**Background**

A hire company supplies glazing contractors with lifting machines by the week. Its customers set heavy panes on floors where no crane reaches. It wants a walk-behind, battery-powered vacuum glazing manipulator that one trained person can drive and work. Crews change weekly and treat machines roughly.

**Goals**

- Carry 600 kg with the pane up to 700 mm ahead of the bumper, and 300 kg at 1,300 mm ahead or swung to the side.
- Raise the centre of a 300 kg pane to 2.9 m.
- Take panes flat or upright. Set them upright or leaning back up to 45 degrees, turned to any angle in their own plane, and swung 90 degrees to either side.
- Finish the setting with 150 mm of slow lift and 80 mm of sideways movement.
- Hold panes from 1.2 m square upward.
- Grip dry glass with twice the pane's weight. No single vacuum fault or power failure may drop a pane.
- Stop itself before it tips.
- Travel at 6 km/h unladen, climb a 10% ramp unladen, and carry panes over floors sloping 5%.

**Constraints**

- Pass a clear opening 1,400 mm wide.
- Weigh at most 1,500 kg ready for work, the limit of the hire company's tail lifts. One person must be able to strip it to 1,250 kg for goods lifts, with no piece over 20 kg.
- Recharge from a 230 V socket within 12 hours, and never drive off on its lead.
- Work indoors and on open sites, in dust and rain.
- Sale price about €38,000, at 150 machines a year.
- The maker is a steel fabricator that builds site machinery. It cuts no gears, and can pay for one forming tool.

## Design

## What tips it, and what holds it down

The front axle is the tipping line. With the boom level and drawn in, the pane hangs 0.96 m ahead of it: 5.89 kN x 0.96 m = 5.7 kN m. The 300 kg pane at 1,300 mm asks 2.94 kN x 1.54 m = 4.5 kN m, but the sleeve and head, an estimated 230 kg, have then moved out 0.58 m and add 1.3 kN m. The two cases are nearly equal, and together they size the ballast.

Four fixed 50 mm slabs weigh about 215 kg and fifteen loose plates about 200 kg, all some 1.18 m behind the axle. Together they give 4.8 kN m; the batteries and chassis add the rest. I estimate 2 kN left on the rear wheels at the rated load. Without the slabs it would tip: they alone give 2.5 kN m, and 2 kN on a 0.98 m wheelbase is only 2 kN m.

## Getting height and reach

| Layout | At the brief's limits | Result |
|---|---|---|
| Mast with a reach arm | Two long slides, one for height and one for reach | Costs more |
| Fixed boom, 2,020 mm | 600 kg level hangs 1.66 m ahead: 9.8 kN m, so 360 kg more ballast and about 1,660 kg in all | Over the tail lift |
| Telescopic boom, 700 mm stroke | Draws in for 600 kg, runs out for reach | Chosen |

The outer tube is the one that slides. If the inner tube slid, it would disappear into the outer one, and the tilt cylinder and its lugs could not be mounted along it. Here they sit on the moving sleeve, and the lift cylinder pushes a horn below the fixed inner beam.

The beam is 100 x 120 x 8 tube. It works close to its hardest with 600 kg on the boom raised to 50 degrees and run out, 636 mm ahead of the bumper. Just ahead of the heel plates the pane then bends it with 5.89 kN x 1.89 m = 11.1 kN m, or 112 MPa on 99 cm³. Against yield, S355 leaves room for the boom's own weight and the telescope cylinder's thrust above the beam. Fatigue at the heel plates' welds isn't shown, and must be worked out for the lifts of a hire life before release. In the same pose the pane puts 5.89 kN x 1.39 m / 0.283 m = 29 kN on the beam's tip pad, and sleeve, head and cylinder add an estimated 8 kN: 3.7 MPa on 9,900 mm² of acetal. Shims take up wear.

## Tilting through 160 degrees

Reaching flat from a low boom and 45 degrees back at any height takes about 150 degrees. A cylinder acting directly on a 300 mm lever has only 52 mm of lever left at 80 degrees from its best position. There, with the boom at 50 degrees and a 600 kg pane tipped 35 degrees forward, the pane's 5.89 kN x 0.72 m = 4.2 kN m would need about 82 kN, and a 70 mm bore gives 77 kN at the full 200 bar. I therefore put a knee of rockers and links between them, which keeps 80 to 215 mm of lever over 160 degrees.

## Axes: need against supply

| Axis | Need | Supply |
|---|---|---|
| Boom lift, -20 to 50 degrees | 11.6 kN m from the pane, up to about 5 from boom and head | 63 mm bore at 160 bar: 50 kN x 0.38 to 0.48 m = 19 to 24 kN m |
| Telescope | 4.5 kN along a boom at 50 degrees, plus boom weight and pad friction | 34 kN at 120 bar |
| Tilt | Worst with 600 kg tipped back past level: estimated 193 bar | 200 bar |
| Fine lift, 190 mm | 5.9 kN and the carriage | 40 mm bore: 20 kN |
| Travel | 10% ramp unladen: 1.5 kN x 0.229 m = 344 N m; 5% slope with 600 kg: 1.3 kN x 0.229 m = 298 N m | 400 N m for half an hour, 600 N m for 30 s |

The telescope's valve section is relieved at 150 bar, or 42 kN. Even if its whole 1,635 mm were 40 mm rod, it would buckle only at 97 kN.

The ramp and the sloping floor size the drive motor. One of 1.2 kW would hold only 150 N m; its 600 N m for 30 s would take a heavy pane 3 m up the floor at the creep of 0.1 m/s. The 3.2 kW motor weighs about 9 kg more and holds 400 N m for half an hour, or 180 m at the creep. Should the machine grow to its weight limit, the ramp would ask 344 N m x 1,500 / 1,300 = 397 N m: too close to call until the rolling drag is measured.

Side shift, side swing and rotation are worked by hand, with plungers to hold them. That saves three drives and serves the price. Ball bushes let a 600 kg pane roll sideways under an estimated 150 N.

## Wheels under a loaded nose

At the rated load the rear wheels have 2 kN and could push with about 1 kN; a 5% slope and rolling drag need 1.3 kN. So the front axle drives, with about 16.5 kN on it. Twin wheels share that load and make the machine 1,255 mm wide. The rear pair steers through the tiller.

## Holding the glass

Four 385 mm cups slide on a plain cross. Each sits to one side of its arm, and the closest set covers about 940 x 1,015 mm. At -60 kPa each pulls 0.06 N/mm² x 106,900 mm² = 6.4 kN. On an upright pane with friction of 0.5, four hold 12.8 kN.

Opposite cups share a circuit with its own tank, check valve and bistable valve. Loss of power leaves the valves and the vacuum as they are. Release needs two keys.

## Stopping a stranger's mistake

A ring load cell in the steering head weighs the rear axle. Below 1.5 kN there, or above 130 bar in the lift cylinder, only slow travel and moves that shorten the reach or set the pane down remain. Driven down a ramp with the boom high and out it could still tip, so the cell must stop travel too, at a load to be worked out that lets the 5% floor pass. Slowing at the drive's 0.3 m/s² tips it like another 3% of slope, and the 8% together is close to the estimated 8.5%, so whether one load can serve both is to be tested. A solenoid frees the side swing only up to 300 kg. Mains at the charger inhibits travel.

## Pieces and how they are made

At 150 a year, with one forming tool to pay for, castings are out. Plates are cut and welded, and the tool goes to the hood.

| Pieces | Material | Process |
|---|---|---|
| Chassis, post, heel, tower plates | S355, some sheet S235 | Laser cut, welded, pivots bored in line, powder coated |
| Beam, sleeve, cross arms | S355 tube | Sawn, drilled |
| Pivot pins, spindle | 42CrMo4 | Turned |
| Caps, spacers | 11SMnPb30 | Turned, zinc plated |
| Guide blocks, swivel anchor | 6061-T6 | Machined, anodised |
| Slide pads | Acetal | Machined |
| Ballast and loose plates | S235 | Cut, painted |
| Hood | ABS sheet | Formed over a male tool, trimmed |

Bought: transaxle, cylinders, power pack, vacuum pump and valves, cups, batteries, charger, controls, bearings and bushes.

## Hoses across a moving boom

Hoses climb inside the post and round the boom's heel. Six then lie flat in a trough on the left and roll over as the sleeve moves, clamped at both ends. Slack beside the rocker serves the tilt, and a loop over the tower serves the head.

## Assembly and service

1. Weld, bore and coat the frames; press in the bushes.
2. Fit load cell, steering, transaxle, electrics, power pack and batteries.
3. Stand the lift cylinder in the post; add wheels and ballast.
4. Slide the sleeve over the beam, shim the pads, and pin the boom.
5. Build the head on the bench, pin it on, and add tilt linkage, cross and cups.
6. Connect, fill and bleed; fit the hood; proof-load.

The hood carries no wiring, so it lifts off whole. The sleeve's side plugs are reached under bolted covers.

## Check against the brief

| Target | Verdict |
|---|---|
| 600 kg at 700 mm; 300 kg at 1,300 mm and at the side | Reach met: 718 and 1,418 mm. Stability to be tested |
| Pane centre at 2.9 m | Met: 3.27 m |
| Flat, upright, 45 degrees back | Met; cups face straight down with the boom 5 degrees or more below level |
| Any angle in the pane's plane | Turns to any angle, but locks only every 45 degrees; missed in between, where it is held by hand. A heavy pane can overpower that hand, so the index disc needs a brake that holds at any angle, its torque to be worked out |
| 90 degree swing | Met with the side shift central or toward that side and the pane above the tyres; missed with the shift the other way. Would the buyer accept centring it before the swing? |
| 150 and 80 mm setting | Travel met: 190 and 100 mm. Sideways missed up high: with the pane's centre at 2.9 m the shift's plunger is about 2.7 m up, out of one person's reach, so the shift needs a drive or a release and pull worked from the floor |
| Panes from 1.2 m square | Met: the closest cups cover 940 x 1,015 mm |
| Grip twice the weight | 2.2 on paper; to be tested |
| Single fault holds | One circuit holds 6.4 kN against 5.9: to be tested on dry glass, missed on wet |
| Stops before tipping | Missed while travelling; boom moves to be tested |
| 6 km/h | Met: 1.67 m/s, with the boom level or lower |
| 10% ramp; 5% floor | Drive torque met: 344 and 298 N m, against 400 N m for half an hour. Tyre grip and tipping (estimated at 8.5% with the boom high and out) to be tested |
| 1,400 mm opening | Met: 1,255 mm, with the cross turned 45 degrees and the cups drawn in |
| 1,500 kg; 1,250 kg stripped | Estimated 1,300 and 1,100 kg; to be weighed |
| Pieces under 20 kg | Met: 12 to 16 kg |
| 12 hour recharge | 95 Ah / 12 A = 8 h plus the final taper; to be tested |
| No driving on the lead | Met with mains on the lead, by the inhibit contact; missed in a dead socket, so the inlet needs a switch that senses the plug |
| Dust and rain | To be tested |
| €38,000 | Not costed; parts and hours are to be priced before release. Served by hand-worked axes, welded plate and a single tool |

Weak spots, which I accept unless I say otherwise:

- My mass budget was 1,125 kg, and the estimate is 16% over it.
- The head is deep, with cup faces 652 mm ahead of the tilt pin, and that costs payload.
- Tilt has 4% of pressure in hand at its worst, by estimate. This one stays open: the catches and brake below add weight to the head, so the sum must be redone with them, and over 200 bar the cylinder needs a larger bore.
- One vacuum circuit has 9% in hand on dry glass and none on wet. That I can't accept: catches under the pane's lower edge must hold it if the cups slip, until it hangs just above its sill; their strength and weight are to be worked out. The model below has neither these catches nor the rotation brake nor the travel stop, nor the inlet's plug switch nor a side shift worked from the floor, and it can't be released without them.
- The swing-out side legs end about 25 mm above a level floor. They carry nothing until the machine leans, so I count nothing on them for stability.

design.py (build123d, millimetres) builds the pieces and their assembly, and ends with product, the parts list, where each made piece names the folder of its shop programs. Its other words: bodies: what moves as one, the first standing still; joins: how the copies of a body hold; joints: a tree, each at 0 in the pose drawn; stops: copies that meet at the end of a range; loops: pins that close a linkage; couples: gears, screws, belts and cables; rolls: how it runs on the floor; springs: their two ends; cables: drawn only; order: each copy with the way it comes from, and how far; show: about six seconds of the product at work; along: threaded on before the wire is fixed; yearly: how many are made in a year; spec: the ratings, loads, sizes and flows of such a product; drives: what moves each axis; tools: tool points with their payload; unit: two parts of one bought reducer or screw; tolerances: datums, sizes and fits that matter, by piece. Part 1 of 6:

FILE: design.py
"""Walk-behind vacuum glazing robot, 600 kg: x to the right, y forward, z up, origin under the front axle."""

import functools
from collections import defaultdict
from math import acos, atan2, cos, degrees, dist, hypot, pi, radians, sin, tan

from build123d import *


# Fasteners and fits
PITCH = {3: 0.5, 4: 0.7, 5: 0.8, 6: 1, 8: 1.25, 10: 1.5, 12: 1.75, 16: 2}
CLEAR = {3: 3.4, 4: 4.5, 5: 5.5, 6: 6.6, 8: 9, 10: 11, 12: 13.5, 16: 17.5}
PIN_PLAY, END_PLAY, LEAD_IN, FIT_UP = 0.06, 1, 1, 0.3
CAPS = {"Small cap": (28, 5, 6), "Medium cap": (40, 7, 8), "Large cap": (54, 8, 10)}  # diameter, thickness, screw
BUSH_WALL, PRESS_FIT = 2, 0.08
FLAG_R, FLAG_T, FLAG_TAIL, FLAG_DOWEL, FLAG_DOWEL_AT = 24, 8, 34, (4, 16), (-10.5, 0)  # it keeps a pin from turning in its plates
FLAG_WAYS = {"pivot": 90, "horn": 180, "lift foot": 0, "tilt": 114, "swing": 270}

# Wheels and drive axle
TYRE_D, TYRE_W, RIM_D, RIM_DISC = 457, 170, 203, 8
AXLE_Z, WIDTH, TWIN_PITCH = TYRE_D / 2, 875, 190
WHEEL_X = (WIDTH - TYRE_W) / 2
HUB_X, HUB_D, HUB_T, HUB_PCD, HUB_SPIGOT = WHEEL_X - RIM_DISC / 2, 170, 20, 140, 94  # five-hole hub 140 / 94
SPACER_T, SPACER_TUBE = 12, (HUB_SPIGOT, 6)
AXLE_TUBE_D, SADDLE_X, SADDLE_Z, SADDLE_PITCH = 70, 208, AXLE_Z + 37, 100
MOTOR_AT = (-124 * cos(radians(35)), 124 * sin(radians(35)))  # from the axle
MOTOR_D, MOTOR_L, BRAKE_D, GEARBOX_X, AXLE_RATIO = 160, 190, 125, (-130, -40), 30
REAR_TYRE_D, REAR_TYRE_W, REAR_RIM_D, REAR_WHEEL_X, REAR_HUB_W = 300, 104, 150, 92, 80

# Chassis
BULKHEAD_Y, BULKHEAD_T, BULKHEAD_Z = -1020, 20, 280
BULKHEAD_FOOT, BULKHEAD_SHOULDER, BULKHEAD_TOP = 303, (288, 674), (155, 841)
RAIL_X, RAIL_T, RAIL_TOP, RAIL_LOW = 235, 10, 405, 205
RAIL_WINDOW, RAIL_WINDOW_AT = (90, 50), (130, 258)
BUMPER_Y, BUMPER_T, BUMPER_X, BUMPER_Z, EYE_X, EYE_T = 228, 12, 258, (190, 297), 190, 12
MEMBER_Y, MEMBER_T, FRONT_MEMBER_T, MEMBER_Z = (-548, -270), 12, 6, (245, 400)  # front faces of the cross members
TRAY_Z, FLOOR_Z, FLOOR_T = 336, 276, 6  # top faces; the trays leave 30 over the rear tyres
SEAT_T, SEAT_W, SEAT_L = 15, 50, 140
SILL_W, SILL_H, SILL_WALL, SILL_L, SILL_Z, SILL_SLOPE = 50, 130, 6, 750, 342, 3.6
SILL_X = RAIL_X + RAIL_T + SILL_W
TAIL_Y, TAIL_X, TAIL_T, TAIL_BEND, DECK_Z, TAIL_RISE = -1340, 235, 6, 9, 597, 46
TAIL_SPLAY, TAIL_BEVEL, TAIL_BEVEL_ANGLE = 12, 32, 30  # its lower rear edge is bevelled
BALLAST_T, BALLAST_N, BALLAST_FLOOR_T, BALLAST_BOLT = 50, 4, 10, (190, -1170)
BALLAST_Z = DECK_Z - BALLAST_N * BALLAST_T
WEIGHT_T, WEIGHT_SIZES, WEIGHTS_A_SIZE, WEIGHT_TOP, WEIGHT_GROWTH = 20, 5, 3, (137, 818), 4
PEG_X, PEG_Z, PEG_W, PEG_H, PEG_L, GRIP_Z, TIE_Z = 102, 745, 16, 70, 315, 755, 790
BACK_Y = BULKHEAD_Y - BULKHEAD_T

# Post
PIVOT, PIVOT_R, PIVOT_PIN = (-1015, 1325), 48, 35
POST_X, POST_T, WEB_T, WEB_INSET = 39, 10, 8, 8
POST_FRONT, POST_REAR = (-1250, 1010, 428), (-1310, 1020, 375)  # centres and radii of the two arcs
POST_FOOT, FRONT_WEB_FOOT, FRONT_WEB_ARC, REAR_WEB_ARC = 330, 500, 35, 38
POST_BACK_Y, POST_FACE_Y = POST_REAR[0] + POST_REAR[2], POST_FRONT[0] + POST_FRONT[2]
HOSE_HOLE_D, HOSE_OUT_Z, HOSE_IN_Z = 48, 975, 600
LIFT_FOOT = (-665, 280)
POST_ARM_Z, POST_ARM_R = (757, 847), (20, 12)  # edges and root radii of each cheek's arm, which ties the post to the bulkhead and carries the upper steering block
STEER_STOP_Z = (874, 912)  # a lobe on each cheek, which the tiller foot meets at 90 degrees

# Steering and tiller
STEER_Y, STEER_D, STEER_BEARING, STEER_BLOCK_T, STEER_BLOCK_Z = -980, 35, (35, 62, 18), 40, (POST_FOOT, 815)  # 32007
STEER_TUBE, STEER_RING, STEER_SHIELD = (70, 4), (46, 4), 68
LOAD_CELL_T, LOAD_CELL_BORE = 16, 40  # it lies over the lower bearing and weighs the rear axle
CELL_SOCKET, CELL_PLUG, CELL_PLUG_HOLE = (8, 6), (10, 28), 11  # the cell goes in bare, and its lead's M8 plug is screwed on through the block's wall
LOWER_BLOCK_T = STEER_BLOCK_T + LOAD_CELL_T
KING_W, KING_FOOT, KING_SOCKET, REAR_AXLE_D, WHEEL_BEARING = 60, 120, 60, 25, (25, 52, 15)  # 6205
KING_TOP = POST_FOOT - STEER_RING[1]
HUB_BLOCK_W, HUB_BLOCK_H, HUB_BLOCK_Z = 50, 70, STEER_BLOCK_Z[1] + STEER_BLOCK_T + STEER_RING[1]
SHAFT_FOOT, SHAFT_TOP = KING_TOP - KING_SOCKET, HUB_BLOCK_Z + HUB_BLOCK_H - 1
DOWEL_D, DOWEL_Z = 10, (KING_TOP - KING_SOCKET / 2, HUB_BLOCK_Z + HUB_BLOCK_H / 2)
TILLER_HINGE, TILLER_ANGLE, TILLER_LIMITS, TILLER_CHEEK_T, TILLER_PIN = (-1275, 950), 27, (5, 80), 8, 16
TILLER_W, TILLER_H, TILLER_WALL, TILLER_TAIL, TILLER_L, TILLER_STOP_D = 48, 40, 3, 32, 330, 16
TILLER_SCREWS, TILLER_CABLE_AT = (292, 316), 120
TILLER_SWITCH_R, TILLER_SWITCH = 41, (12, 30)
STEER_TOOTH, STEER_SWITCH_GAP, STEER_SWITCH_NUT, BRIDGE = (24, 863), 2.5, 20, (26, 6)  # a switch between the tiller cheeks sees this tooth of the bulkhead to 14 degrees each way
TILLER_HEAD_L, BELLY_STEM, BELLY_STEM_X = 225, (12, 25), 18
STRUT_FOOT, STRUT_LUG, STRUT_PIN, STRUT_EYE_W, STRUT_LUG_T = (-1075, 895), (37, -41), 8, 16, 6  # gas spring

# Hood
HOOD_T, HOOD_DRAFT, HOOD_EDGE_R, HOOD_BLEND_R, HOOD_Z, HOOD_HEM = 3, 3, 35, 15, 300, 29
HOOD_CROWN, HOOD_NOSE = (-1000, -1062, 1900), (180, 352, 60)  # centres and radii
SHOULDER_ANGLE, SHOULDER_AT, SHOULDER_KNEE, SHOULDER_R = 38, 636, -830, 2100
FENDER_X, FENDER_R, ARCH_R, HOOD_SLOT_W, HOOD_SLOT_Y = 312, 273, 246, 140, -545
HOOD_SCREWS, HOOD_SCREW_Z, HOOD_HOLE, HOOD_WASHER_T = (200, 380, 560), 48, 8, 1.6
PANEL_AT, PANEL_W, PANEL_H, PANEL_T, PANEL_RIM = (-918, 452), 170, 150, 4, 9
GAUGE_AT, GAUGE_D, SWITCH_AT, SWITCH_HOLE = [(-42, -31), (-42, 31)], 42, (34, 0), 44
INLET_AT, INLET_DEPTH, INLET_SCREWS = (900, 452), 35, [(-36, 0), (36, 0)]  # on the left shoulder
GAUGE_PCD, SWITCH_W, INLET_SIZE = 52, 72, (90, 58, 14)
BRACKET_T, BRACKET_RIM, WINDOW_GAP, WINDOW_R = 6, 8, 2.5, 10  # gauge plate and inlet stay on the chassis, and look through the hood
KEY_STEM = (12, 30)

# Outriggers
LEG_HINGE, LEG_LEAN, LEG_RISE, LEG_W, LEG_WALL, LEG_L, LEG_TAIL, LEG_PIN = (362, -345, 292), 20, 4, 50, 5, 615, 25, 25
LEG_LUG_T, LEG_WEB_AT, LEG_LOCK_R, LEG_LOCK_D, LEG_BRACKET = 10, 38, 60, 12, (-85, 35)
LOCK_GRIP, LOCK_NOSE = 80, 8  # the lock pin, from its head to its balls and beyond them
LEG_STOP, LEG_STOP_AT, LEG_ROOT = (25, 8), 50, 85  # the leg is solid from its tail to here
LEG_GUSSETS, LEG_GUSSET_T, ROLLER_D, ROLLER_W, ROLLER_AXLE = (-65, 15), 10, 90, 36, 25

# Remote control
REMOTE_AT, REMOTE_TILT, REMOTE_W, REMOTE_H, REMOTE_T = (162, -893, 945), 62, 135, 195, 32
MAGNET, MAGNET_AT = (40, 3), 70
REMOTE_GRIP_D, REMOTE_GRIP_X, REMOTE_END, REMOTE_STOP_X, KEYPAD_SIZE = 34, -50, 12, -56, (84, 160)
CRADLE_T, CRADLE_L, CRADLE_W, CRADLE_ARM, CRADLE_ARM_AT = 2, 120, 90, (50, 8), 50

# Boom, in its own frame: along it from the pivot, and square to it
BOOM_ANGLE, BOOM_LIMITS, BOOM_AXIS = 42, (-20, 50), 115
BEAM_W, BEAM_H, BEAM_WALL, BEAM_SPAN = 100, 120, 8, (-50, 1260)
HEEL_T, HORN_PIN, HORN_R, HORN_WEB = 18, (465, -112), 42, ((225, -53), 8, 175, 10)  # web: start, slope, length, thickness
HORN_BELLY, NECK_R, NECK_Z = (265, 145, 280), 60, 62  # the belly's centre and radius, and the fillet over the neck
HEEL_BACK, HEEL_BACK_T = [(-58, 62), (-102, 183), (-33, 236), (55, 250)], 4
SLEEVE_W, SLEEVE_H, SLEEVE_WALL, SLEEVE_SPAN, COLLAR_T = 120, 150, 6, (853, 1965), 8
SLEEVE_TOP, SLEEVE_LOW = BOOM_AXIS + SLEEVE_H / 2, BOOM_AXIS - SLEEVE_H / 2
TELESCOPE_STROKE, TELESCOPE_OUT, TELESCOPE_AXIS, TELESCOPE_PINS = 700, 700, 237, (100, 1735)
HEEL_FRONT = SLEEVE_SPAN[0] - COLLAR_T - TELESCOPE_OUT - 12
RAM_PIN, LUG_X, LUG_T = 25, 26, 12
PAD_PLAY, PUCK_D, PUCK_SPIGOT, TIP_PAD_AT = 0.35, 60, 20, 1198
PAD_W, PAD_L, PAD_AT, PAD_SCREWS, PAD_INSERT = 94, 120, 915, (-40, 0, 40), (10.2, 5)
PAD_SHIM, SIDE_SHIM, PAD_LEAD_IN, PAD_SINK = 1.5, 1, 1.5, 2  # the shims are chosen from 0 to 3 to suit each pair of tubes, and take up wear
DOUBLER_W, DOUBLER_T = 88, 6
MOUTH_DOUBLER, TOP_DOUBLER = (SLEEVE_SPAN[0], 1030), (1100, 1680)  # the load presses the mouth's pad on the lower wall, and the tip's pad on the upper
PAD_T, SIDE_PAD_T = (SLEEVE_H - BEAM_H) / 2 - SLEEVE_WALL - PAD_SHIM - PAD_PLAY, (SLEEVE_W - BEAM_W) / 2 - SLEEVE_WALL - SIDE_SHIM - PAD_PLAY
COVER_AT, COVER_L, COVER_H, COVER_T, PLUG_HOLE = 990, 235, 124, 6, 24.5
COVER_SCREWS = [(u, v) for u in (-100, 0, 100) for v in (-47, 47)] + [(-100, 0), (100, 0)]
PLUG_D, PLUGS_AT = 24, [(u, v) for u in (-70, -35) for v in (-22, 22)]
GUARD_SPAN, GUARD_X, GUARD_H, GUARD_T, GUARD_SCREW_X, GUARD_Z = (1110, 1510), (-26, -179), 150, 3, -35, SLEEVE_TOP + DOUBLER_T
GUARD_SCREWS = (1140, 1310, 1480)
DUCT_SPAN, DUCT_W, DUCT_H, DUCT_T, DUCT_AT, DUCT_PAD = (80, 875), 72, 36, 3, 45, (30, 30, 45)  # trough on the left, in which the hoses roll as a flat band
BAND_X = -BEAM_W / 2 - HEEL_T - DUCT_PAD[0] - DUCT_W / 2
BAND_CLAMP, BAND_SLOT, BAND_Z, BAND_SCREWS, BAND_CLAMPS = (65, 30, 22), (61, 9.4), 15, [(-20, 0), (20, 0)], (380, 1130)  # one in the trough and one under the guard

ANGLE_SENSOR, ANGLE_SENSOR_AT, ANGLE_SCREWS = (36, 44, 18), (15, 205), [(0, -30), (0, 30)]  # on the left heel plate
HOSE_CLAMP, LOW_CLAMP, CABLE_CLAMP, LEAD_CLAMP = (35, 40, 8, 8), (32, 21, 8, SLEEVE_WALL - 1), (11, 10, 5, 6), (5.5, 7, 5, 6)  # bore, stand-off, stud and its length, which in the sleeve stays under the pads' way
HEEL_CLAMP, SLEEVE_CLAMPS, POST_CLAMP, TOWER_CLAMPS = (-5, 68), ((1190, 1490), 118), (-905, 790), (385, (188, 140))

# Tilt linkage, in the boom's frame
TILT_PIN, ROCKER_PIN, KNEE_PIN, TILT_RAM_PIN, LINK_PIN_D = (2020, 78), (1835, 210), (1726, -100), (1000, -8), 30
TILT_LIMITS, TILT_PIN_D, NOSE_T, NOSE_ROOT, NOSE_TUBE = (-85, 75), 40, 12, 1560, (64, 11)
ROCKER_T, ROCKER_BOW, LINK_T, LINK_BOW, LINK_R = 12, 60, 15, 22, 29
LINK_SEAT = 25  # the ends of the pins on which rockers and links are clamped
ROCKER_X = SLEEVE_W / 2 + NOSE_T + 1
LINK_X = ROCKER_X - 1 - LINK_T

# Head, in its own frame: forward of the tilt pin, and above it
TOWER_X, TOWER_T, ARC_R, ARC_W, ARC_STEP, ARC_HOLE_D = 170, 10, 350, 104, 16, 66
ARC_CENTRE = (ARC_R * cos(radians(2 * ARC_STEP)), ARC_R * sin(radians(2 * ARC_STEP)))
TOWER_TIP, TIE_T, TIE_SPAN, TOWER_SPAN, UPRIGHT = 245, 20, (122, 204), (-160, 520), (50, 50, 4)
TIP_SLOT, TIP_SLOT_AT = (36, 12), (TOWER_TIP - 24, 342)
FOOT_PIN, FOOT_LUG_T, LOW_TIE_T = (90, -195), 15, 30
ROD_D, ROD_X, ROD_Y, ROD_SPIGOT, BLOCK_W, BLOCK_T, BLOCK_SCREWS, LIFT_BLOCK_L = 35, 78, 150, 25, 76, 60, 58, 60
BALL_BUSH, SHIFT_BLOCK, SHIFT_BLOCK_BORE, SHIFT_BLOCK_SCREWS, SHIFT_PLATE_W = (40, 52, 60), (90, 66, 180), 42, 72, 120
HUB_Z, FINE_STROKE, FINE_UP, BLOCK_PITCH = 326, 190, 170, 250
SHIFT_PITCH = 280  # the heads of the blocks' screws stand 15 clear of the swing fork, for its 8 mm fillets
CARRIAGE_Y, CARRIAGE_T, CARRIAGE_W, CARRIAGE_H, PUSH_LUG_Z = ROD_Y + BLOCK_T / 2, 15, 310, 330, HUB_Z + 40
SHIFT, SHIFT_ROD_Y = 50, CARRIAGE_Y + CARRIAGE_T + 3 + SHIFT_BLOCK[1] / 2
SHIFT_ROD_L, SHIFT_Y = SHIFT_BLOCK[2] + 2 * SHIFT, SHIFT_ROD_Y + SHIFT_BLOCK[1] / 2
SHIFT_SCREW_X, LATCH_Z, LATCH_BAR, PLUNGER_T, PLUNGER_PLAY = 42, HUB_Z - SHIFT_PITCH / 2 - 65, (32, 12), 12, 0.5
PLUNGER, SWING_PLUNGER, RISER, RISER_AT = (10, 16, 19, 12, 22), (16, 24, 27, 17, 48), (36, 50), 115  # pin, thread, hexagon, stroke and length; the block that carries the latch arm
PLUNGER_HOLE, SWING_HOLE, PLUNGER_STROKES = PLUNGER[0] + PLUNGER_PLAY, SWING_PLUNGER[0] + PLUNGER_PLAY, {"shift": PLUNGER[3], "swing": SWING_PLUNGER[3], "rotation": PLUNGER[3]}
SWING_COIL, SWING_GLAND, SIDE_HOLE_DEPTH = (44, 34), (135, 32, 22), 9  # a solenoid locks the swing plunger, whose switch closes only in the deep hole straight ahead
FORK_Y, FORK_T, SWING_PIN, QUADRANT_R, SWING_LATCH_R = SHIFT_Y + CARRIAGE_T, 15, 30, 86, 68
SWING_Y = FORK_Y + 46
KNUCKLE_W, KNUCKLE_T, KNUCKLE_L, THRUST_T, TUBES_AT, TUBES_HOLE = 72, 20, 160, 2, (41, 59), 12  # the vacuum tubes rise this far ahead of the swing pin
HOUSING_D, HOUSING_L, HOUSING_Y, HUB_BEARING, HUB_SEAL_T, LEAD_CLAMP_AT = 90, 93, SWING_Y + 90, (40, 68, 19), 7, 30  # 32008
FORK_LOW, FORK_GAP = -HOUSING_D / 2 - KNUCKLE_T - THRUST_T, HOUSING_D + 2 * KNUCKLE_T + THRUST_T + END_PLAY
HUB_SEATS, SPINDLE_BORE, SPINDLE_COLLAR, SPINDLE_FLANGE, SPINDLE_PCD = (HUB_BEARING[2], 28), 20, 50, (96, 12), 74
LOCK_NUT, LOCK_NUT_SLOT, TAB_WASHER, KEYWAY, SPINDLE_TAIL = (58, 50, 9), (6, 2.5), (62, 1.25, 6, 13), (7, 3), 15  # DIN 981 KM8 and DIN 5406 MB8, behind the housing where a hook spanner reaches
ANCHOR_T, ANCHOR_ROOM, ANCHOR_PCD, ANCHOR_BOSS, ANCHOR_FLAT, PORT_DEPTHS, PORT_BORE = 21, (66, 17), 79, (50, 70), 21, (7.5, 9.5), 4
STEM_D, STEM_TAIL, STEM_FLAT, STEM_SCREW_Z, O_RING, O_RING_GROOVE, O_RINGS_Z = 18, 16, 6.5, -64.5, (13, 2), 2.8, (-57, -40, -23)
PORTS_Z = [SWING_Y + y - HOUSING_Y for y in TUBES_AT]
DISC_Y, DISC_D, DISC_T, INDEX_R, INDEX_HOLES = HOUSING_Y + HOUSING_L + 2, 320, 15, 147, 8
DISC_WINDOW, DISC_WINDOW_R = 70, 95
ARM_W, ARM_WALL, ARM_SPAN, ARM_BOLTS, STAR_T = 45, 3, (52, 712), (70, 128), 6
ARM_HOLES, ARM_HOLE_D, ARM_SPACER, KNOB_STUD, ARM_STOP_AT = range(240, 616, 75), 8.5, 16, 55, 687
ARM_Y = DISC_Y + DISC_T + ARM_W / 2
HOLDER_W, HOLDER_L, STUD_D, STUD_TUBE, STUD_TUBE_Y, CUP_TRAVEL = 52, 72, 20, (35, 50), ARM_Y - 32, 12
STUD_AT = (HOLDER_W + STUD_TUBE[0]) / 2
CUP_SPRING = dict(wire=3, outer=33, active_coils=3, free_length=38, fitted_length=31)
STUD_COLLAR, STUD_THREAD = (38, 4), 24
CUP_D, CUP_H, CUP_BACK = 385, 52, 16
CUPS_AT = [(1, ARM_HOLES[4]), (0, ARM_HOLES[1]), (3, ARM_HOLES[0]), (2, ARM_HOLES[0])]  # quarter turn of the arm, and the holder's distance from the hub

# Hydraulic cylinders and the gas spring: outside, bore, rod, barrel length, shortest distance between the pins
LIFT_RAM, TELESCOPE_RAM, TILT_RAM, FINE_RAM, GAS_SPRING = (73, 63, 45, 720, 780), (70, 60, 40, 875, 935), (80, 70, 35, 560, 598), (50, 40, 25, 338, 356), (18, 15, 8, 135, 165)
LIFT_STROKE, TILT_STROKE, STRUT_STROKE = 555, 460, 72
VALVES = {LIFT_RAM: (-1, 230, 1), TELESCOPE_RAM: (1, 190, -1), TILT_RAM: (-1, 370, -1)}  # load-holding valves: side, place, way of the ports
PORT_PITCH, FINE_PORTS, FINE_PORT_WAY = 28, (60, 88), 217
OIL_BAR, PEAK_BAR = 160, 200
TELESCOPE_BAR, TELESCOPE_RELIEF = 120, 150  # its section's own relief valves keep the thrust under a third of what buckles the rod

BATTERY, BATTERY_AT, STRAP, STRAP_RODS, FRAME_T = (175, 353, 190), ((RAIL_X + POST_X + POST_T) / 2, -765), (25, 8), 372, 4
TANK, TANK_Y, TANK_Z, TANK_END_T, TANK_SCREWS = (100, 2.5), (-335, -215), 465, 8, [(-20, 388), (20, 388)]
TANK_DRAIN_Z = TANK_Z - TANK[0] / 2 + TANK[1] + 5
FILTER_Y, FILTER_Z, FILTER_HEAD, FILTER_PORTS, FILTER_SCREWS = (-140, -65), 380, (40, 40, 28), (-10, 10), [(-27, 0), (27, 0)]  # one in each cup line, on the left rail
TANK_SHIM = 3  # chosen to fill the gap to the right rail
TANK_RIGHT = RAIL_X - TANK_SHIM
FITTING_BORE, VACUUM_BAR = 5, 0.8
PACK_AT, PACK_SCREWS, PUMP_AT, PUMP_SCREWS = (0, -478), [(0, -41), (0, 41)], (-120, -350), [(u, v) for u in (-45, 45) for v in (-44, 44)]
MANIFOLD_AT, MANIFOLD_SCREWS = (140, -336), [(-60, 0), (60, 0)]
BOARD, BOARD_AT, BOARD_HOLES, BOARD_LIFT = (160, 110, 1.6), (-138, 645), [(u, v) for u in (-75, 75) for v in (-50, 50)], 13
BOARD_PLUGS = {"supply": (58, -44), "remote": (-50, -44), "pressure": (-20, -44), "axle": (-3, -44), "angle": (15, -44), "sounder": (37, -44), "stop": (30, 5), "swing": (-62, -2), "traction": (2, 5),
               "valves": (-45, 44), "contactors": (-10, 44), "vacuum": (24, 44), "pump": (58, 44)}
CASE, CASE_WALL, CASE_LID_T, CASE_SCREWS = (176, 140, 66), 3, 4, [(u, v) for u in (-81, 81) for v in (-63, 63)]  # the board's box
ENTRY, ENTRY_Z, ENTRY_RIM, ENTRY_PITCH = (112, 36), 42.5, 4, (10, 11.5)  # the size 24 cut-out in its lower wall, for a plate with a membrane for each cable
ENTRY_FLANGE, ENTRY_BOSS, ENTRY_SCREWS = 147, (10, 12), [(u, ENTRY_Z + v) for u in (-65, 65) for v in (-16, 16)]
ENTRIES = {"valves": [(4, column, row) for row in (0, -1) for column in range(-4, 0)], "flow": [(4, -5, -1)], "swing": [(5, -5, 0)], "contactors": [(4, 0, -1), (4, 1, -1)], "traction": [(4, 0, 0)], "stop": [(6, 1, 0)],
           "vacuum": [(4, column, row) for row in (-1, 0) for column in (2, 3, 4)], "pump": [(5, 5, -1)], "remote": [(8, -4.5, 1)], "pressure": [(4, -1.5, 1)], "axle": [(4, -0.5, 1)], "angle": [(4, 2.5, 1)],
           "sounder": [(4, 3.5, 1)], "supply": [(4, 4.5, 1), (4, 5, 0)]}  # diameter, column and row of each cable
BOXES = {"Traction controller": ((140, 420), (150, 122, 59)), "Charger": ((-150, 440), (150, 150, 52)), "Fuse holder": ((140, 546), (110, 34, 34)), "Control fuses": ((130, 705), (122, 34, 34)),
         "Line contactor": ((90, 615), (50, 70, 50)), "Pump contactor": ((195, 615), (50, 70, 50)), "Safety relay": ((-110, 760), (70, 45, 60)), "Sounder": ((105, 770), (60, 50, 45))}  # place on the bulkhead, size
BOX_EAR, BOX_FLANGE_T, EARTH_AT = 8, 4, (-180, 738)
CASE_EARS = [(s * (CASE[0] / 2 - BOX_EAR - 2), -s * (CASE[1] / 2 + BOX_EAR)) for s in (1, -1)]


# Frames

def beside(x):
    """A plate standing lengthwise, its thickness running from x to the right."""
    return Location(Plane.YZ.offset(x))


def across(y):
    """A plate standing crosswise, its thickness running from y to the rear."""
    return Location(Plane.XZ.offset(-y))


def both(x, t, frame=Location()):
    """Right and left place of a lengthwise plate whose inner face is x off the middle."""
    return [frame * beside(x), frame * beside(-x - t)]


FORWARD, REARWARD, UPSIDE_DOWN = Rot(-90, 0, 0), Rot(90, 0, 0), Rot(180, 0, 0)
OUTWARD = {1: Rot(0, 90, 0), -1: Rot(0, -90, 0)}
SIDES = (1, -1)
SILL = Pos(0, BULKHEAD_Y, SILL_Z) * Rot(-SILL_SLOPE, 0, 0)
BOOM = Pos(0, *PIVOT) * Rot(BOOM_ANGLE, 0, 0)
HEAD = Pos((BOOM * Pos(0, *TILT_PIN)).position)
STEER = Pos(0, STEER_Y, 0)
TILLER = Pos(0, *TILLER_HINGE) * Rot(-TILLER_ANGLE, 0, 0)
REMOTE = Pos(REMOTE_AT) * Rot(REMOTE_TILT, 0, 0)
SHOULDER = {s: Plane((0, 0, 0), (0, s, 0), (s * cos(radians(SHOULDER_ANGLE)), 0, sin(radians(SHOULDER_ANGLE)))) for s in SIDES}
PANEL = Location(SHOULDER[1]) * Pos(*PANEL_AT, SHOULDER_AT - PANEL_T)
INLET = Location(SHOULDER[-1]) * Pos(*INLET_AT, SHOULDER_AT - PANEL_T)
LEG = {s: Pos(s * LEG_HINGE[0], *LEG_HINGE[1:]) * Rot(0, s * LEG_LEAN, 0) * Rot(-LEG_RISE, 0, 0) for s in SIDES}
HUB = HEAD * Pos(0, 0, HUB_Z)


def point(frame, *xyz):
    return (frame * Pos(*xyz)).position


def way(frame, *xyz):
    return point(frame, *xyz) - frame.position


def polar(r, angle, centre=(0, 0)):
    return centre[0] + r * cos(radians(angle)), centre[1] + r * sin(radians(angle))


def ring(d, count, start=0):
    return [polar(d / 2, start + 360 * k / count) for k in range(count)]


def flag_screw(name, pin_at=(0, 0)):
    return polar(FLAG_TAIL, FLAG_WAYS[name], pin_at)


def between(a, b, x=0):
    """The frame of a lengthwise link: its origin on pin a, its x toward pin b, its z to the right."""
    return Location(Plane((x, a.Y, a.Z), (0, b.Y - a.Y, b.Z - a.Z), (1, 0, 0)))


HORN, LIFT_EYE, KNEE, FOOT = point(BOOM, 0, *HORN_PIN), Vector(0, *LIFT_FOOT), point(BOOM, 0, *KNEE_PIN), point(HEAD, 0, *FOOT_PIN)
ROCKER_EYE, TILT_EYE = point(BOOM, 0, *ROCKER_PIN), point(BOOM, 0, *TILT_RAM_PIN)
STRUT_EYE, STRUT_TIP = Vector(0, *STRUT_FOOT), point(TILLER, 0, *STRUT_LUG)
TILLER_STOP = polar((TILLER_H + TILLER_STOP_D) / 2 / cos(radians(TILLER_LIMITS[1] - TILLER_LIMITS[0]) / 2), 90 - sum(TILLER_LIMITS) / 2, TILLER_HINGE)
TILLER_SWITCH_AT = polar(TILLER_SWITCH_R, 180 - sum(TILLER_LIMITS) / 2, TILLER_HINGE)  # it sees the arm from 18 to 67 degrees


# Sketches and holes

def wrap(*discs):
    """The outline of a band laid anticlockwise round discs (x, y, r); a negative r is a hollow, 0 a corner."""
    pairs = list(zip(discs, discs[1:] + discs[:1]))
    normals = [degrees(atan2(b[1] - a[1], b[0] - a[0]) - acos((a[2] - b[2]) / dist(a[:2], b[:2]))) for a, b in pairs]
    with BuildSketch() as sketch:
        with BuildLine():
            for (a, b), before, after in zip(pairs, normals[-1:] + normals, normals):
                if a[2]:
                    sweep = (after - before) % 360 if a[2] > 0 else -((before - after) % 360)
                    ThreePointArc(*(polar(a[2], before + sweep * f, a) for f in (0, 0.5, 1)))
                Line(polar(a[2], after, a), polar(b[2], after, b))
        make_face()
    return sketch.sketch


def outline(*corners):
    """The outline through corners (x, y), or (x, y, r) where it is rounded."""
    if sum(a[0] * b[1] - a[1] * b[0] for a, b in zip(corners, corners[1:] + corners[:1])) < 0:
        corners = corners[::-1]
    discs = []
    for before, corner, after in zip(corners[-1:] + corners, corners, corners[1:] + corners[:1]):
        here, r = Vector(corner[:2]), corner[2] if len(corner) > 2 else 0
        u, v = (Vector(before[:2]) - here).normalized(), (Vector(after[:2]) - here).normalized()
        centre = here + (u + v) * (r / u.cross(v).length) if r else here
        discs.append((centre.X, centre.Y, r if v.cross(u).Z > 0 else -r))
    return wrap(*discs)


def mirrored(*corners):
    """Corners of a right half, and those of the left half after them."""
    return (*corners, *((-c[0], *c[1:]) for c in corners[::-1]))


def half_section(*corners):
    """The section (r, z) of a round piece, ready to revolve about z."""
    return Plane.XZ * outline(*corners)


def box_section(w, h, wall):
    with BuildSketch() as sketch:
        RectangleRounded(w, h, 2 * wall)
        RectangleRounded(w - 2 * wall, h - 2 * wall, wall, mode=Mode.SUBTRACT)
    return sketch.sketch


def folded(line, t, r):
    """The section of a sheet bent along a line of its outer face, which turns to the left, with inside radius r."""
    points = [Vector(p) for p in line]
    lefts = [Vector(0, 0, 1).cross(b - a).normalized() for a, b in zip(points, points[1:])]
    inner = [p + (m + n) * (t / (1 + m.dot(n))) for p, m, n in zip(points, lefts[:1] + lefts, lefts + lefts[-1:])]
    bent = lambda row, radius: [(p.X, p.Y, radius if 0 < k < len(row) - 1 else 0) for k, p in enumerate(row)]
    return outline(*bent(points, r + t), *bent(inner, r)[::-1])


def drill(points, d, plane=Plane.XY, depth=None):
    with Locations(*(Location(plane) * Pos(*p) for p in points)):
        Hole(d / 2, depth)


def tap(points, d, depth, plane):
    """Blind threads, with the core hole three pitches deeper."""
    drill(points, d, plane, depth)
    drill(points, core(d), plane, depth + 3 * PITCH[d])


def core(d):
    return round(d - PITCH[d] + 0.001, 1)


def rod(d, length, frame=Location(), mode=Mode.ADD):
    """A cylinder that stands on the frame."""
    with Locations(frame):
        Cylinder(d / 2, length, align=(Align.CENTER, Align.CENTER, Align.MIN), mode=mode)


def block(w, d, h, frame=Location(), mode=Mode.ADD):
    """A box that stands on the frame."""
    with Locations(frame):
        Box(w, d, h, align=(Align.CENTER, Align.CENTER, Align.MIN), mode=mode)


def make_bar(w, h, length):
    with BuildPart() as part:
        with BuildSketch():
            Rectangle(w, h)
        extrude(amount=length)
    return part.part


def make_tube(d, wall, length):
    with BuildPart() as part:
        with BuildSketch():
            Circle(d / 2)
            Circle(d / 2 - wall, mode=Mode.SUBTRACT)
        extrude(amount=length)
    return part.part


# Chassis

def make_rail():
    with BuildPart() as part:
        with BuildSketch():
            add(outline((BULKHEAD_Y, BULKHEAD_Z + 6), (MEMBER_Y[1], MEMBER_Z[0] - 7, 200), (-150, RAIL_LOW, 200), (BUMPER_Y, RAIL_LOW),
                        (BUMPER_Y, BUMPER_Z[1] - 10), (-20, RAIL_TOP, 150), (BULKHEAD_Y, RAIL_TOP)))
            with Locations((0, AXLE_Z - 30)):
                SlotCenterToCenter(60, AXLE_TUBE_D + 12, rotation=90, mode=Mode.SUBTRACT)
            with Locations(RAIL_WINDOW_AT):
                SlotOverall(*RAIL_WINDOW, mode=Mode.SUBTRACT)
        extrude(amount=RAIL_T)
        drill([(y + u, z) for y in TANK_Y for u, z in TANK_SCREWS], CLEAR[8])
        drill([(y + u, FILTER_Z) for y in FILTER_Y for u, _ in FILTER_SCREWS], 5)
    return part.part


def box_screws(name):
    (x, z), (w, h, _) = BOXES[name]
    return [(x + s * (w / 2 + BOX_EAR), z) for s in SIDES] if w > h else [(x, z + s * (h / 2 + BOX_EAR)) for s in SIDES]


def make_bulkhead():
    with BuildPart() as part:
        extrude(outline(*mirrored((215, POST_FOOT, 10), (215, BULKHEAD_Z, 5), (BULKHEAD_FOOT, BULKHEAD_Z, 5), (*BULKHEAD_SHOULDER, HOOD_EDGE_R), (*BULKHEAD_TOP, HOOD_EDGE_R),
                                  (STEER_TOOTH[0] / 2, BULKHEAD_TOP[1], 5), (STEER_TOOTH[0] / 2, STEER_TOOTH[1], 2))), BULKHEAD_T)
        drill([(0, TIE_Z)], 12)
        tap([EARTH_AT, *(p for name in BOXES for p in box_screws(name)), *((BOARD_AT[0] - u, BOARD_AT[1] + v) for u, v in CASE_EARS)], 5, 10, Plane.XY)
    return part.part


def make_cross_member(t):
    with BuildPart() as part:
        with BuildSketch():
            add(outline(*mirrored((RAIL_X, MEMBER_Z[0] + 15), (RAIL_X, MEMBER_Z[1]))))
            with Locations(*((s * 140, 352) for s in SIDES)):
                SlotOverall(100, 40, mode=Mode.SUBTRACT)
        extrude(amount=t)
    return part.part


def make_battery_tray():
    with BuildPart() as part:
        extrude(outline(*mirrored(((RAIL_X - POST_X - POST_T) / 2, BULKHEAD_Y), ((RAIL_X - POST_X - POST_T) / 2, MEMBER_Y[0] - MEMBER_T))), FLOOR_T)
        drill([(0, BATTERY_AT[1] + s * STRAP_RODS / 2) for s in SIDES], 8)
    return part.part


def make_floor():
    with BuildPart() as part:
        extrude(outline(*mirrored((RAIL_X, MEMBER_Y[0]), (RAIL_X, MEMBER_Y[1] - FRONT_MEMBER_T))), FLOOR_T)
        drill([(PACK_AT[0] + u, PACK_AT[1] + v) for u, v in PACK_SCREWS], CLEAR[10])
        drill([(PUMP_AT[0] + u, PUMP_AT[1] + v) for u, v in PUMP_SCREWS], 6)
        drill([(MANIFOLD_AT[0] + u, MANIFOLD_AT[1] + v) for u, v in MANIFOLD_SCREWS], 6)
    return part.part


def make_axle_seat():
    with BuildPart() as part:
        extrude(outline(*mirrored((SEAT_L / 2, SADDLE_X - SEAT_W / 2, 10), (SEAT_L / 2, RAIL_X))), SEAT_T)
        drill([(s * SADDLE_PITCH / 2, SADDLE_X) for s in SIDES], CLEAR[12])
    return part.part


def make_bumper():
    with BuildPart() as part:
        extrude(outline(*mirrored((BUMPER_X, BUMPER_Z[0], 10), (BUMPER_X, BUMPER_Z[1], 10))), BUMPER_T)
    return part.part


def make_lifting_eye():
    with BuildPart() as part:
        extrude(wrap((0, -36, 0), (32, 0, 27), (0, 36, 0)), EYE_T)
        drill([(32, 0)], 26)
    return part.part


def hood_screw(side, along):
    """On the sill's outer face, square to the hood's wall, in the sill's frame."""
    return Pos(side * (SILL_X + FIT_UP), along, SILL_H / 2 - 2 * SILL_WALL) * Rot(0, side * (90 - HOOD_DRAFT), 0) * Pos(side * (SILL_H / 2 - 2 * SILL_WALL - HOOD_SCREW_Z), 0, 0)


def make_sill(side):
    skew = SILL_H * tan(radians(SILL_SLOPE))
    with BuildPart() as part:
        extrude(Plane.XZ * Pos(side * (SILL_X - SILL_W / 2), 0) * box_section(SILL_W, SILL_H, SILL_WALL), 2 * SILL_L, both=True)
        extrude(Plane.YZ * outline((skew, -SILL_H), (SILL_L + skew, -SILL_H), (SILL_L - skew, SILL_H), (-skew, SILL_H)), 2 * SILL_X, both=True, mode=Mode.INTERSECT)
        for along in HOOD_SCREWS:
            drill([(0, 0)], 6, Plane(hood_screw(side, along)), 2 * SILL_WALL)
    return part.part


def make_sill_cap():
    with BuildPart() as part:
        with BuildSketch():
            RectangleRounded(SILL_W - SILL_WALL, SILL_H - SILL_WALL, 1.5 * SILL_WALL)
        extrude(amount=SILL_WALL)
        drill([(0, 12 - SILL_H / 2)], 8)  # drain
    return part.part


def tail_x(y, inset=0):
    """Half width of the tail at y, so far inside its outer face."""
    return TAIL_X + (y - TAIL_Y) * tan(radians(TAIL_SPLAY)) - inset / cos(radians(TAIL_SPLAY))


TAIL_END = BACK_Y - TAIL_T * sin(radians(TAIL_SPLAY))
TAIL_LINE = [(-tail_x(TAIL_END), TAIL_END), (-TAIL_X, TAIL_Y), (TAIL_X, TAIL_Y), (tail_x(TAIL_END), TAIL_END)]
TAIL_RAMP, TAIL_H = dist(*TAIL_LINE[:2]) - 25, DECK_Z - BULKHEAD_Z - TAIL_BEVEL
TAIL_SKIRT = TAIL_RAMP - 38


def make_tail_shell():
    with BuildPart() as part:
        extrude(Plane.XY.offset(BULKHEAD_Z + TAIL_BEVEL) * folded(TAIL_LINE, TAIL_T, TAIL_BEND), TAIL_H)
        wall = Plane((*TAIL_LINE[3], DECK_Z), (sin(radians(TAIL_SPLAY)), cos(radians(TAIL_SPLAY)), 0), (cos(radians(TAIL_SPLAY)), -sin(radians(TAIL_SPLAY)), 0))
        mirror(extrude(wall * outline((-TAIL_RAMP, 0), (0, 0), (0, TAIL_RISE)), -TAIL_T), Plane.YZ)
        mirror(extrude(wall * outline((-TAIL_RAMP, -TAIL_H), (-TAIL_SKIRT, -TAIL_H - TAIL_BEVEL), (0, -TAIL_H - TAIL_BEVEL), (0, -TAIL_H)), -TAIL_T), Plane.YZ)
    return part.part


def make_tail_bevel():
    """A strip that slopes forward and down from the rear wall's lower edge."""
    w = TAIL_BEVEL / sin(radians(TAIL_BEVEL_ANGLE))
    half = lambda v: tail_x(TAIL_Y + TAIL_T + v * cos(radians(TAIL_BEVEL_ANGLE)), TAIL_T + FIT_UP)
    with BuildPart() as part:
        extrude(outline(*mirrored((half(0), 0, TAIL_BEND + TAIL_T), (half(w), w))), TAIL_T)
    return part.part


def tail_plan(gap, r):
    rear, front = TAIL_Y + TAIL_T + gap, BACK_Y - gap
    return outline(*mirrored((tail_x(rear, TAIL_T + gap), rear, max(r, TAIL_BEND)), (tail_x(front, TAIL_T + gap), front, r)))


BALLAST_BOLTS = [(s * BALLAST_BOLT[0], BALLAST_BOLT[1]) for s in SIDES]


def make_ballast_floor():
    with BuildPart() as part:
        extrude(tail_plan(0, 0), BALLAST_FLOOR_T)
        drill(BALLAST_BOLTS, CLEAR[16])
    return part.part


def make_ballast(top):
    with BuildPart() as part:
        extrude(tail_plan(9, 20), BALLAST_T)
        if top:
            tap(BALLAST_BOLTS, 16, 34, Plane.XY)
        else:
            drill(BALLAST_BOLTS, 20)
    return part.part


def make_weight(size):
    """The sizes follow the tail's taper; 0 is the rearmost."""
    x = round(tail_x(TAIL_Y + size * WEIGHTS_A_SIZE * WEIGHT_T, TAIL_T + 2))
    shoulder = DECK_Z + round(TAIL_RISE * (size + 1) / WEIGHT_SIZES) + 6
    sole = TAIL_X - TAIL_T - 2
    heel = [(sole, DECK_Z), (x, DECK_Z + round(0.8 * (x - sole)))] if size else [(x, DECK_Z, 3)]  # clears the tail's ramps
    with BuildPart() as part:
        with BuildSketch():
            add(outline(*mirrored(*heel, (x, shoulder, 15), (WEIGHT_TOP[0] + size * WEIGHT_GROWTH, WEIGHT_TOP[1] + size * WEIGHT_GROWTH, 25))))
            with Locations(*((s * PEG_X, PEG_Z) for s in SIDES)):
                RectangleRounded(PEG_W + 4, PEG_H + 6, 3, mode=Mode.SUBTRACT)
            with Locations((0, GRIP_Z)):
                SlotOverall(125, 26, mode=Mode.SUBTRACT)
            with Locations((0, (GRIP_Z + TIE_Z) / 2)):
                SlotCenterToCenter(TIE_Z - GRIP_Z, 15, rotation=90, mode=Mode.SUBTRACT)
        extrude(amount=WEIGHT_T)
    return part.part


def make_post_cheek():
    spine_y, low = MEMBER_Y[0] - MEMBER_T, LIFT_FOOT[1] - 52
    with BuildPart() as part:
        with BuildSketch() as sketch:
            add(wrap((POST_BACK_Y, POST_FOOT - 8, 0), (-790, POST_FOOT - 48, -40), (LIFT_FOOT[0] - 25, low + 40, 40), (spine_y - 30, low + 30, 30), (spine_y, MEMBER_Z[0] + 40, 0), (spine_y, MEMBER_Z[1], 0),
                     (POST_FACE_Y + 160, 620, -160), POST_FRONT, (*PIVOT, PIVOT_R), (*POST_REAR[:2], -POST_REAR[2])))
            lobe, (low, high) = STEER_Y + HUB_BLOCK_W / 2 + TILLER_CHEEK_T, STEER_STOP_Z
            add(outline((POST_BACK_Y, low - 12), (lobe, low, 4), (lobe, high, 4), (POST_BACK_Y, high + 12)))
            add(outline((POST_BACK_Y, POST_ARM_Z[0]), (BULKHEAD_Y, POST_ARM_Z[0]), (BULKHEAD_Y, POST_ARM_Z[1]), (POST_BACK_Y, POST_ARM_Z[1])))
            for z, r in zip(POST_ARM_Z, POST_ARM_R):
                fillet(sketch.vertices().sort_by_distance((POST_BACK_Y, z))[0], r)
        extrude(amount=POST_T)
        drill([PIVOT], PIVOT_PIN + 2 * BUSH_WALL)
        drill([LIFT_FOOT], PIVOT_PIN)
        drill([flag_screw("lift foot", LIFT_FOOT)], 8)
        drill([((POST_BACK_Y + POST_FACE_Y) / 2, HOSE_IN_Z)], HOSE_HOLE_D)
        drill([POST_CLAMP], CABLE_CLAMP[2])
    return part.part


FRONT_WEB = (POST_FRONT[1] - FRONT_WEB_FOOT, POST_FRONT[2] - WEB_INSET - WEB_T, FRONT_WEB_ARC)  # straight, inside radius, arc
REAR_WEB = (POST_REAR[1] - POST_FOOT, POST_REAR[2] + WEB_INSET, REAR_WEB_ARC)


def make_post_web(straight, r, arc, hole=None):
    """A strip that lies along x and is rolled up from x = 0 on."""
    with BuildPart() as part:
        with BuildSketch(Plane.YZ):
            Rectangle(2 * POST_X, WEB_T, align=(Align.CENTER, Align.MIN))
        end = part.pending_faces[0]
        extrude(amount=-straight)
        revolve(end, Axis((0, 0, r + WEB_T), (0, -1, 0)), arc)
        if hole:
            drill([(hole, 0)], HOSE_HOLE_D)
    return part.part


# Steering and tiller

STEER_BLOCK = (2 * (POST_X + POST_T) - 10, POST_BACK_Y - BULKHEAD_Y)
UPPER_BLOCK = (2 * POST_X, STEER_BLOCK[1])  # it lies between the cheeks' arms
STEER_OFF = STEER_Y - (POST_BACK_Y + BULKHEAD_Y) / 2
CELL_Z, STEER_NIPPLE_Z = STEER_BLOCK_Z[0] + STEER_BEARING[2], STEER_BLOCK_Z[0] + LOWER_BLOCK_T - 10


def make_steering_block(lower):
    """The bearing's seat opens at the top; the lower block stands on its head, and holds the load cell too."""
    t = LOWER_BLOCK_T if lower else STEER_BLOCK_T
    with BuildPart() as part:
        with BuildSketch():
            with Locations((0, -STEER_OFF)):
                Rectangle(*(STEER_BLOCK if lower else UPPER_BLOCK))
        extrude(amount=t)
        drill([(0, 0)], STEER_BEARING[1] - 7)
        drill([(0, 0)], STEER_BEARING[1], Plane.XY.offset(t), STEER_BEARING[2] + t - STEER_BLOCK_T)
        if lower:
            side, top = Plane.YZ.offset(STEER_BLOCK[0] / 2), STEER_BLOCK_Z[0] + t
            drill([(0, top - STEER_NIPPLE_Z)], 6, side, STEER_BLOCK[0] / 2)
            drill([(0, top - CELL_Z - LOAD_CELL_T / 2)], CELL_PLUG_HOLE, side, STEER_BLOCK[0] / 2)
    return part.part


def make_steering_tube():
    return make_tube(*STEER_TUBE, STEER_BLOCK_Z[1] - STEER_BLOCK_Z[0] - LOWER_BLOCK_T)


def make_steering_shaft():
    r, length = STEER_D / 2, SHAFT_TOP - SHAFT_FOOT
    with BuildPart() as part:
        revolve(half_section((0, 0), (r - LEAD_IN, 0), (r, LEAD_IN), (r, length - LEAD_IN), (r - LEAD_IN, length), (0, length)), Axis.Z)
        tap([(0, 0)], 10, 18, Plane.XY.offset(length))
        for z, plane in zip(DOWEL_Z, (Plane.YZ, Plane.XZ)):
            drill([(0, z - SHAFT_FOOT)], DOWEL_D, plane)
    return part.part


def make_king_post():
    with BuildPart() as part:
        with BuildSketch():
            Rectangle(KING_W, KING_W)
        extrude(amount=KING_TOP - KING_FOOT)
        drill([(0, 0)], STEER_D + 0.05, Plane.XY.offset(KING_TOP - KING_FOOT), KING_SOCKET + 2)
        drill([(0, DOWEL_Z[0] - KING_FOOT)], DOWEL_D, Plane.YZ)
        drill([(0, REAR_TYRE_D / 2 - KING_FOOT)], REAR_AXLE_D, Plane.YZ)
    return part.part


def make_ring(outer, bore, length):
    with BuildPart() as part:
        revolve(half_section((bore / 2 + 0.5, 0), (outer / 2 - 0.5, 0), (outer / 2, 0.5), (outer / 2, length - 0.5), (outer / 2 - 0.5, length), (bore / 2 + 0.5, length), (bore / 2, length - 0.5), (bore / 2, 0.5)), Axis.Z)
    return part.part


def make_steering_ring():
    """It bears on the inner ring, and its brim keeps dirt out of the bearing."""
    r, bore, t = STEER_RING[0] / 2, STEER_D / 2 + 0.1, STEER_RING[1]
    with BuildPart() as part:
        revolve(half_section((bore, 0), (r, 0), (r, 1), (STEER_SHIELD / 2, 1), (STEER_SHIELD / 2, t), (bore, t)), Axis.Z)
    return part.part

def make_tiller_hub():
    with BuildPart() as part:
        with BuildSketch():
            Rectangle(HUB_BLOCK_W, HUB_BLOCK_W)
        extrude(amount=HUB_BLOCK_H)
        drill([(0, 0)], STEER_D + 0.05)
        drill([(0, HUB_BLOCK_H / 2)], DOWEL_D, Plane.XZ)
    return part.part


def make_tiller_cheek():
    low = HUB_BLOCK_Z + 8
    with BuildPart() as part:
        extrude(wrap((STEER_Y + 10, low + 8, 8), (STEER_Y + 10, low + 46, 8), (STEER_Y - 40, low + 94, -40), (STEER_Y - 105, 930, 30), (*TILLER_HINGE, 52), (TILLER_HINGE[0] + 10, low + 45, 30)), TILLER_CHEEK_T)
        drill([TILLER_HINGE], TILLER_PIN)
        drill([TILLER_STOP], TILLER_STOP_D + FIT_UP)
        drill([STRUT_FOOT], STRUT_PIN)
        drill([TILLER_SWITCH_AT], TILLER_SWITCH[0])
    return part.part


def make_switch_bridge():
    with BuildPart() as part:
        with BuildSketch():
            Rectangle(HUB_BLOCK_W, BRIDGE[0])
        extrude(amount=BRIDGE[1])
        drill([(0, 0)], TILLER_SWITCH[0])
    return part.part


def make_tiller_stop():
    with BuildPart() as part:
        with BuildSketch():
            Circle(TILLER_STOP_D / 2)
        extrude(amount=HUB_BLOCK_W / 2 + TILLER_CHEEK_T, both=True)
    return part.part


def make_tiller_arm():
    with BuildPart() as part:
        extrude(Plane.XY.offset(-TILLER_TAIL) * box_section(TILLER_W, TILLER_H, TILLER_WALL), TILLER_TAIL + TILLER_L)
        drill([(0, 0)], TILLER_PIN, Plane.YZ)
        top = Plane.XZ.offset(-TILLER_H / 2)
        drill([(0, z) for z in TILLER_SCREWS], CLEAR[6], top, 2 * TILLER_WALL)
        drill([(0, TILLER_CABLE_AT)], 20, top, 2 * TILLER_WALL)
    return part.part


def make_strut_lug():
    with BuildPart() as part:
        extrude(wrap((-25, -TILLER_H / 2, 0), (*STRUT_LUG, 11), (TILLER_TAIL - 2, -TILLER_H / 2, 0)), STRUT_LUG_T)
        drill([STRUT_LUG], STRUT_PIN)
    return part.part


def make_spacer_flange(outer):
    """The outer flange is tapped for the twin wheel, and lets the key through to the inner bolts."""
    with BuildPart() as part:
        with BuildSketch():
            Circle(HUB_D / 2 + 5)
            Circle((HUB_SPIGOT + FIT_UP) / 2, mode=Mode.SUBTRACT)
        extrude(amount=SPACER_T)
        drill(ring(HUB_PCD, 5), 22 if outer else CLEAR[12])
        if outer:
            drill(ring(HUB_PCD, 5, 36), 12)
    return part.part


# Hood

@functools.cache
def hood_body(inset):
    """The hood as a solid, so far inside its outer skin: a crowned top, two shoulders, drafted sides and a blister over each wheel."""
    less = lambda *discs: wrap(*((u, v, r - inset) for u, v, r in discs))
    rear, low = BULKHEAD_Y - 150, HOOD_Z - 40
    crown = less((rear, low - 60, 20), (HOOD_NOSE[0] + 12, low - 60, HOOD_NOSE[2]), HOOD_NOSE, HOOD_CROWN, (rear, sum(HOOD_CROWN[1:]) - 20, 20))
    shoulder = less((rear, -500, 20), (600, -500, 20), (600, SHOULDER_AT - 560, 20), (SHOULDER_KNEE, SHOULDER_AT - SHOULDER_R, SHOULDER_R), (rear, SHOULDER_AT - 20, 20))
    blister = less((40, -40, 20), (FENDER_X, -40, 14), (FENDER_X - 14, FENDER_R - 16, 14), (FENDER_X - 60, FENDER_R - 40, 40), (120, FENDER_R - 130, 20))
    with BuildPart() as part:
        extrude(Plane.YZ * crown, 2 * SILL_X, both=True)
        for s in SIDES:
            extrude(Plane((0, 0, 0), (0, 1, 0), Vector(0, 1, 0).cross(SHOULDER[s].z_dir)) * shoulder, 1500, both=True, mode=Mode.INTERSECT)
            split(bisect_by=Plane(SILL * hood_screw(s, 0)).offset(HOOD_T - inset), keep=Keep.BOTTOM)
        split(bisect_by=Plane.XY.offset(low))
        split(bisect_by=Plane((0, BULKHEAD_Y - 90, low), z_dir=(0, 1, -0.1)))
        lengthwise = lambda e: abs((e % 0.5).dot(SHOULDER[1 if e.center().X > 0 else -1].y_dir)) < 0.9
        fillet([e for e in part.edges() if abs(e.center().X) > 100 and e.center().Y > BULKHEAD_Y - 20 and e.center().Z > low + 1 and lengthwise(e)], HOOD_EDGE_R - inset)
        with BuildSketch(Plane.XY.offset(AXLE_Z), mode=Mode.PRIVATE) as lip:
            add(blister)
            split(bisect_by=Plane.XZ, keep=Keep.BOTTOM)
        sole = Plane.XY.offset(HOOD_Z - 12)
        split(bisect_by=sole)
        fender = revolve(lip.sketch, Axis((0, 0, AXLE_Z), (1, 0, 0)), mode=Mode.PRIVATE).solid().split(sole)
        add([fender, fender.mirror(Plane.YZ)])
        fillet([e for e in part.edges(Select.NEW) if e.center().Z > sole.origin.Z + 1], HOOD_BLEND_R + inset)
    return part.part


PANEL_SCREWS = [(u * (PANEL_W / 2 - PANEL_RIM), v * (PANEL_H / 2 - PANEL_RIM)) for u in SIDES for v in SIDES]
HEM = [point(SILL, 0, along, HOOD_HEM) for along in (-50, SILL_L + 150)]


def window(frame, length, height, depth):
    """Seen from above, the middle and size of the opening through which the hood lifts off a unit on its shoulder."""
    slope = radians(SHOULDER_ANGLE)
    return point(frame, 0, 0, depth / 2), (height * sin(slope) + depth * cos(slope) + 2 * WINDOW_GAP, length + 2 * WINDOW_GAP)


WINDOWS = [window(PANEL, PANEL_W, PANEL_H, PANEL_T), window(INLET, *INLET_SIZE)]
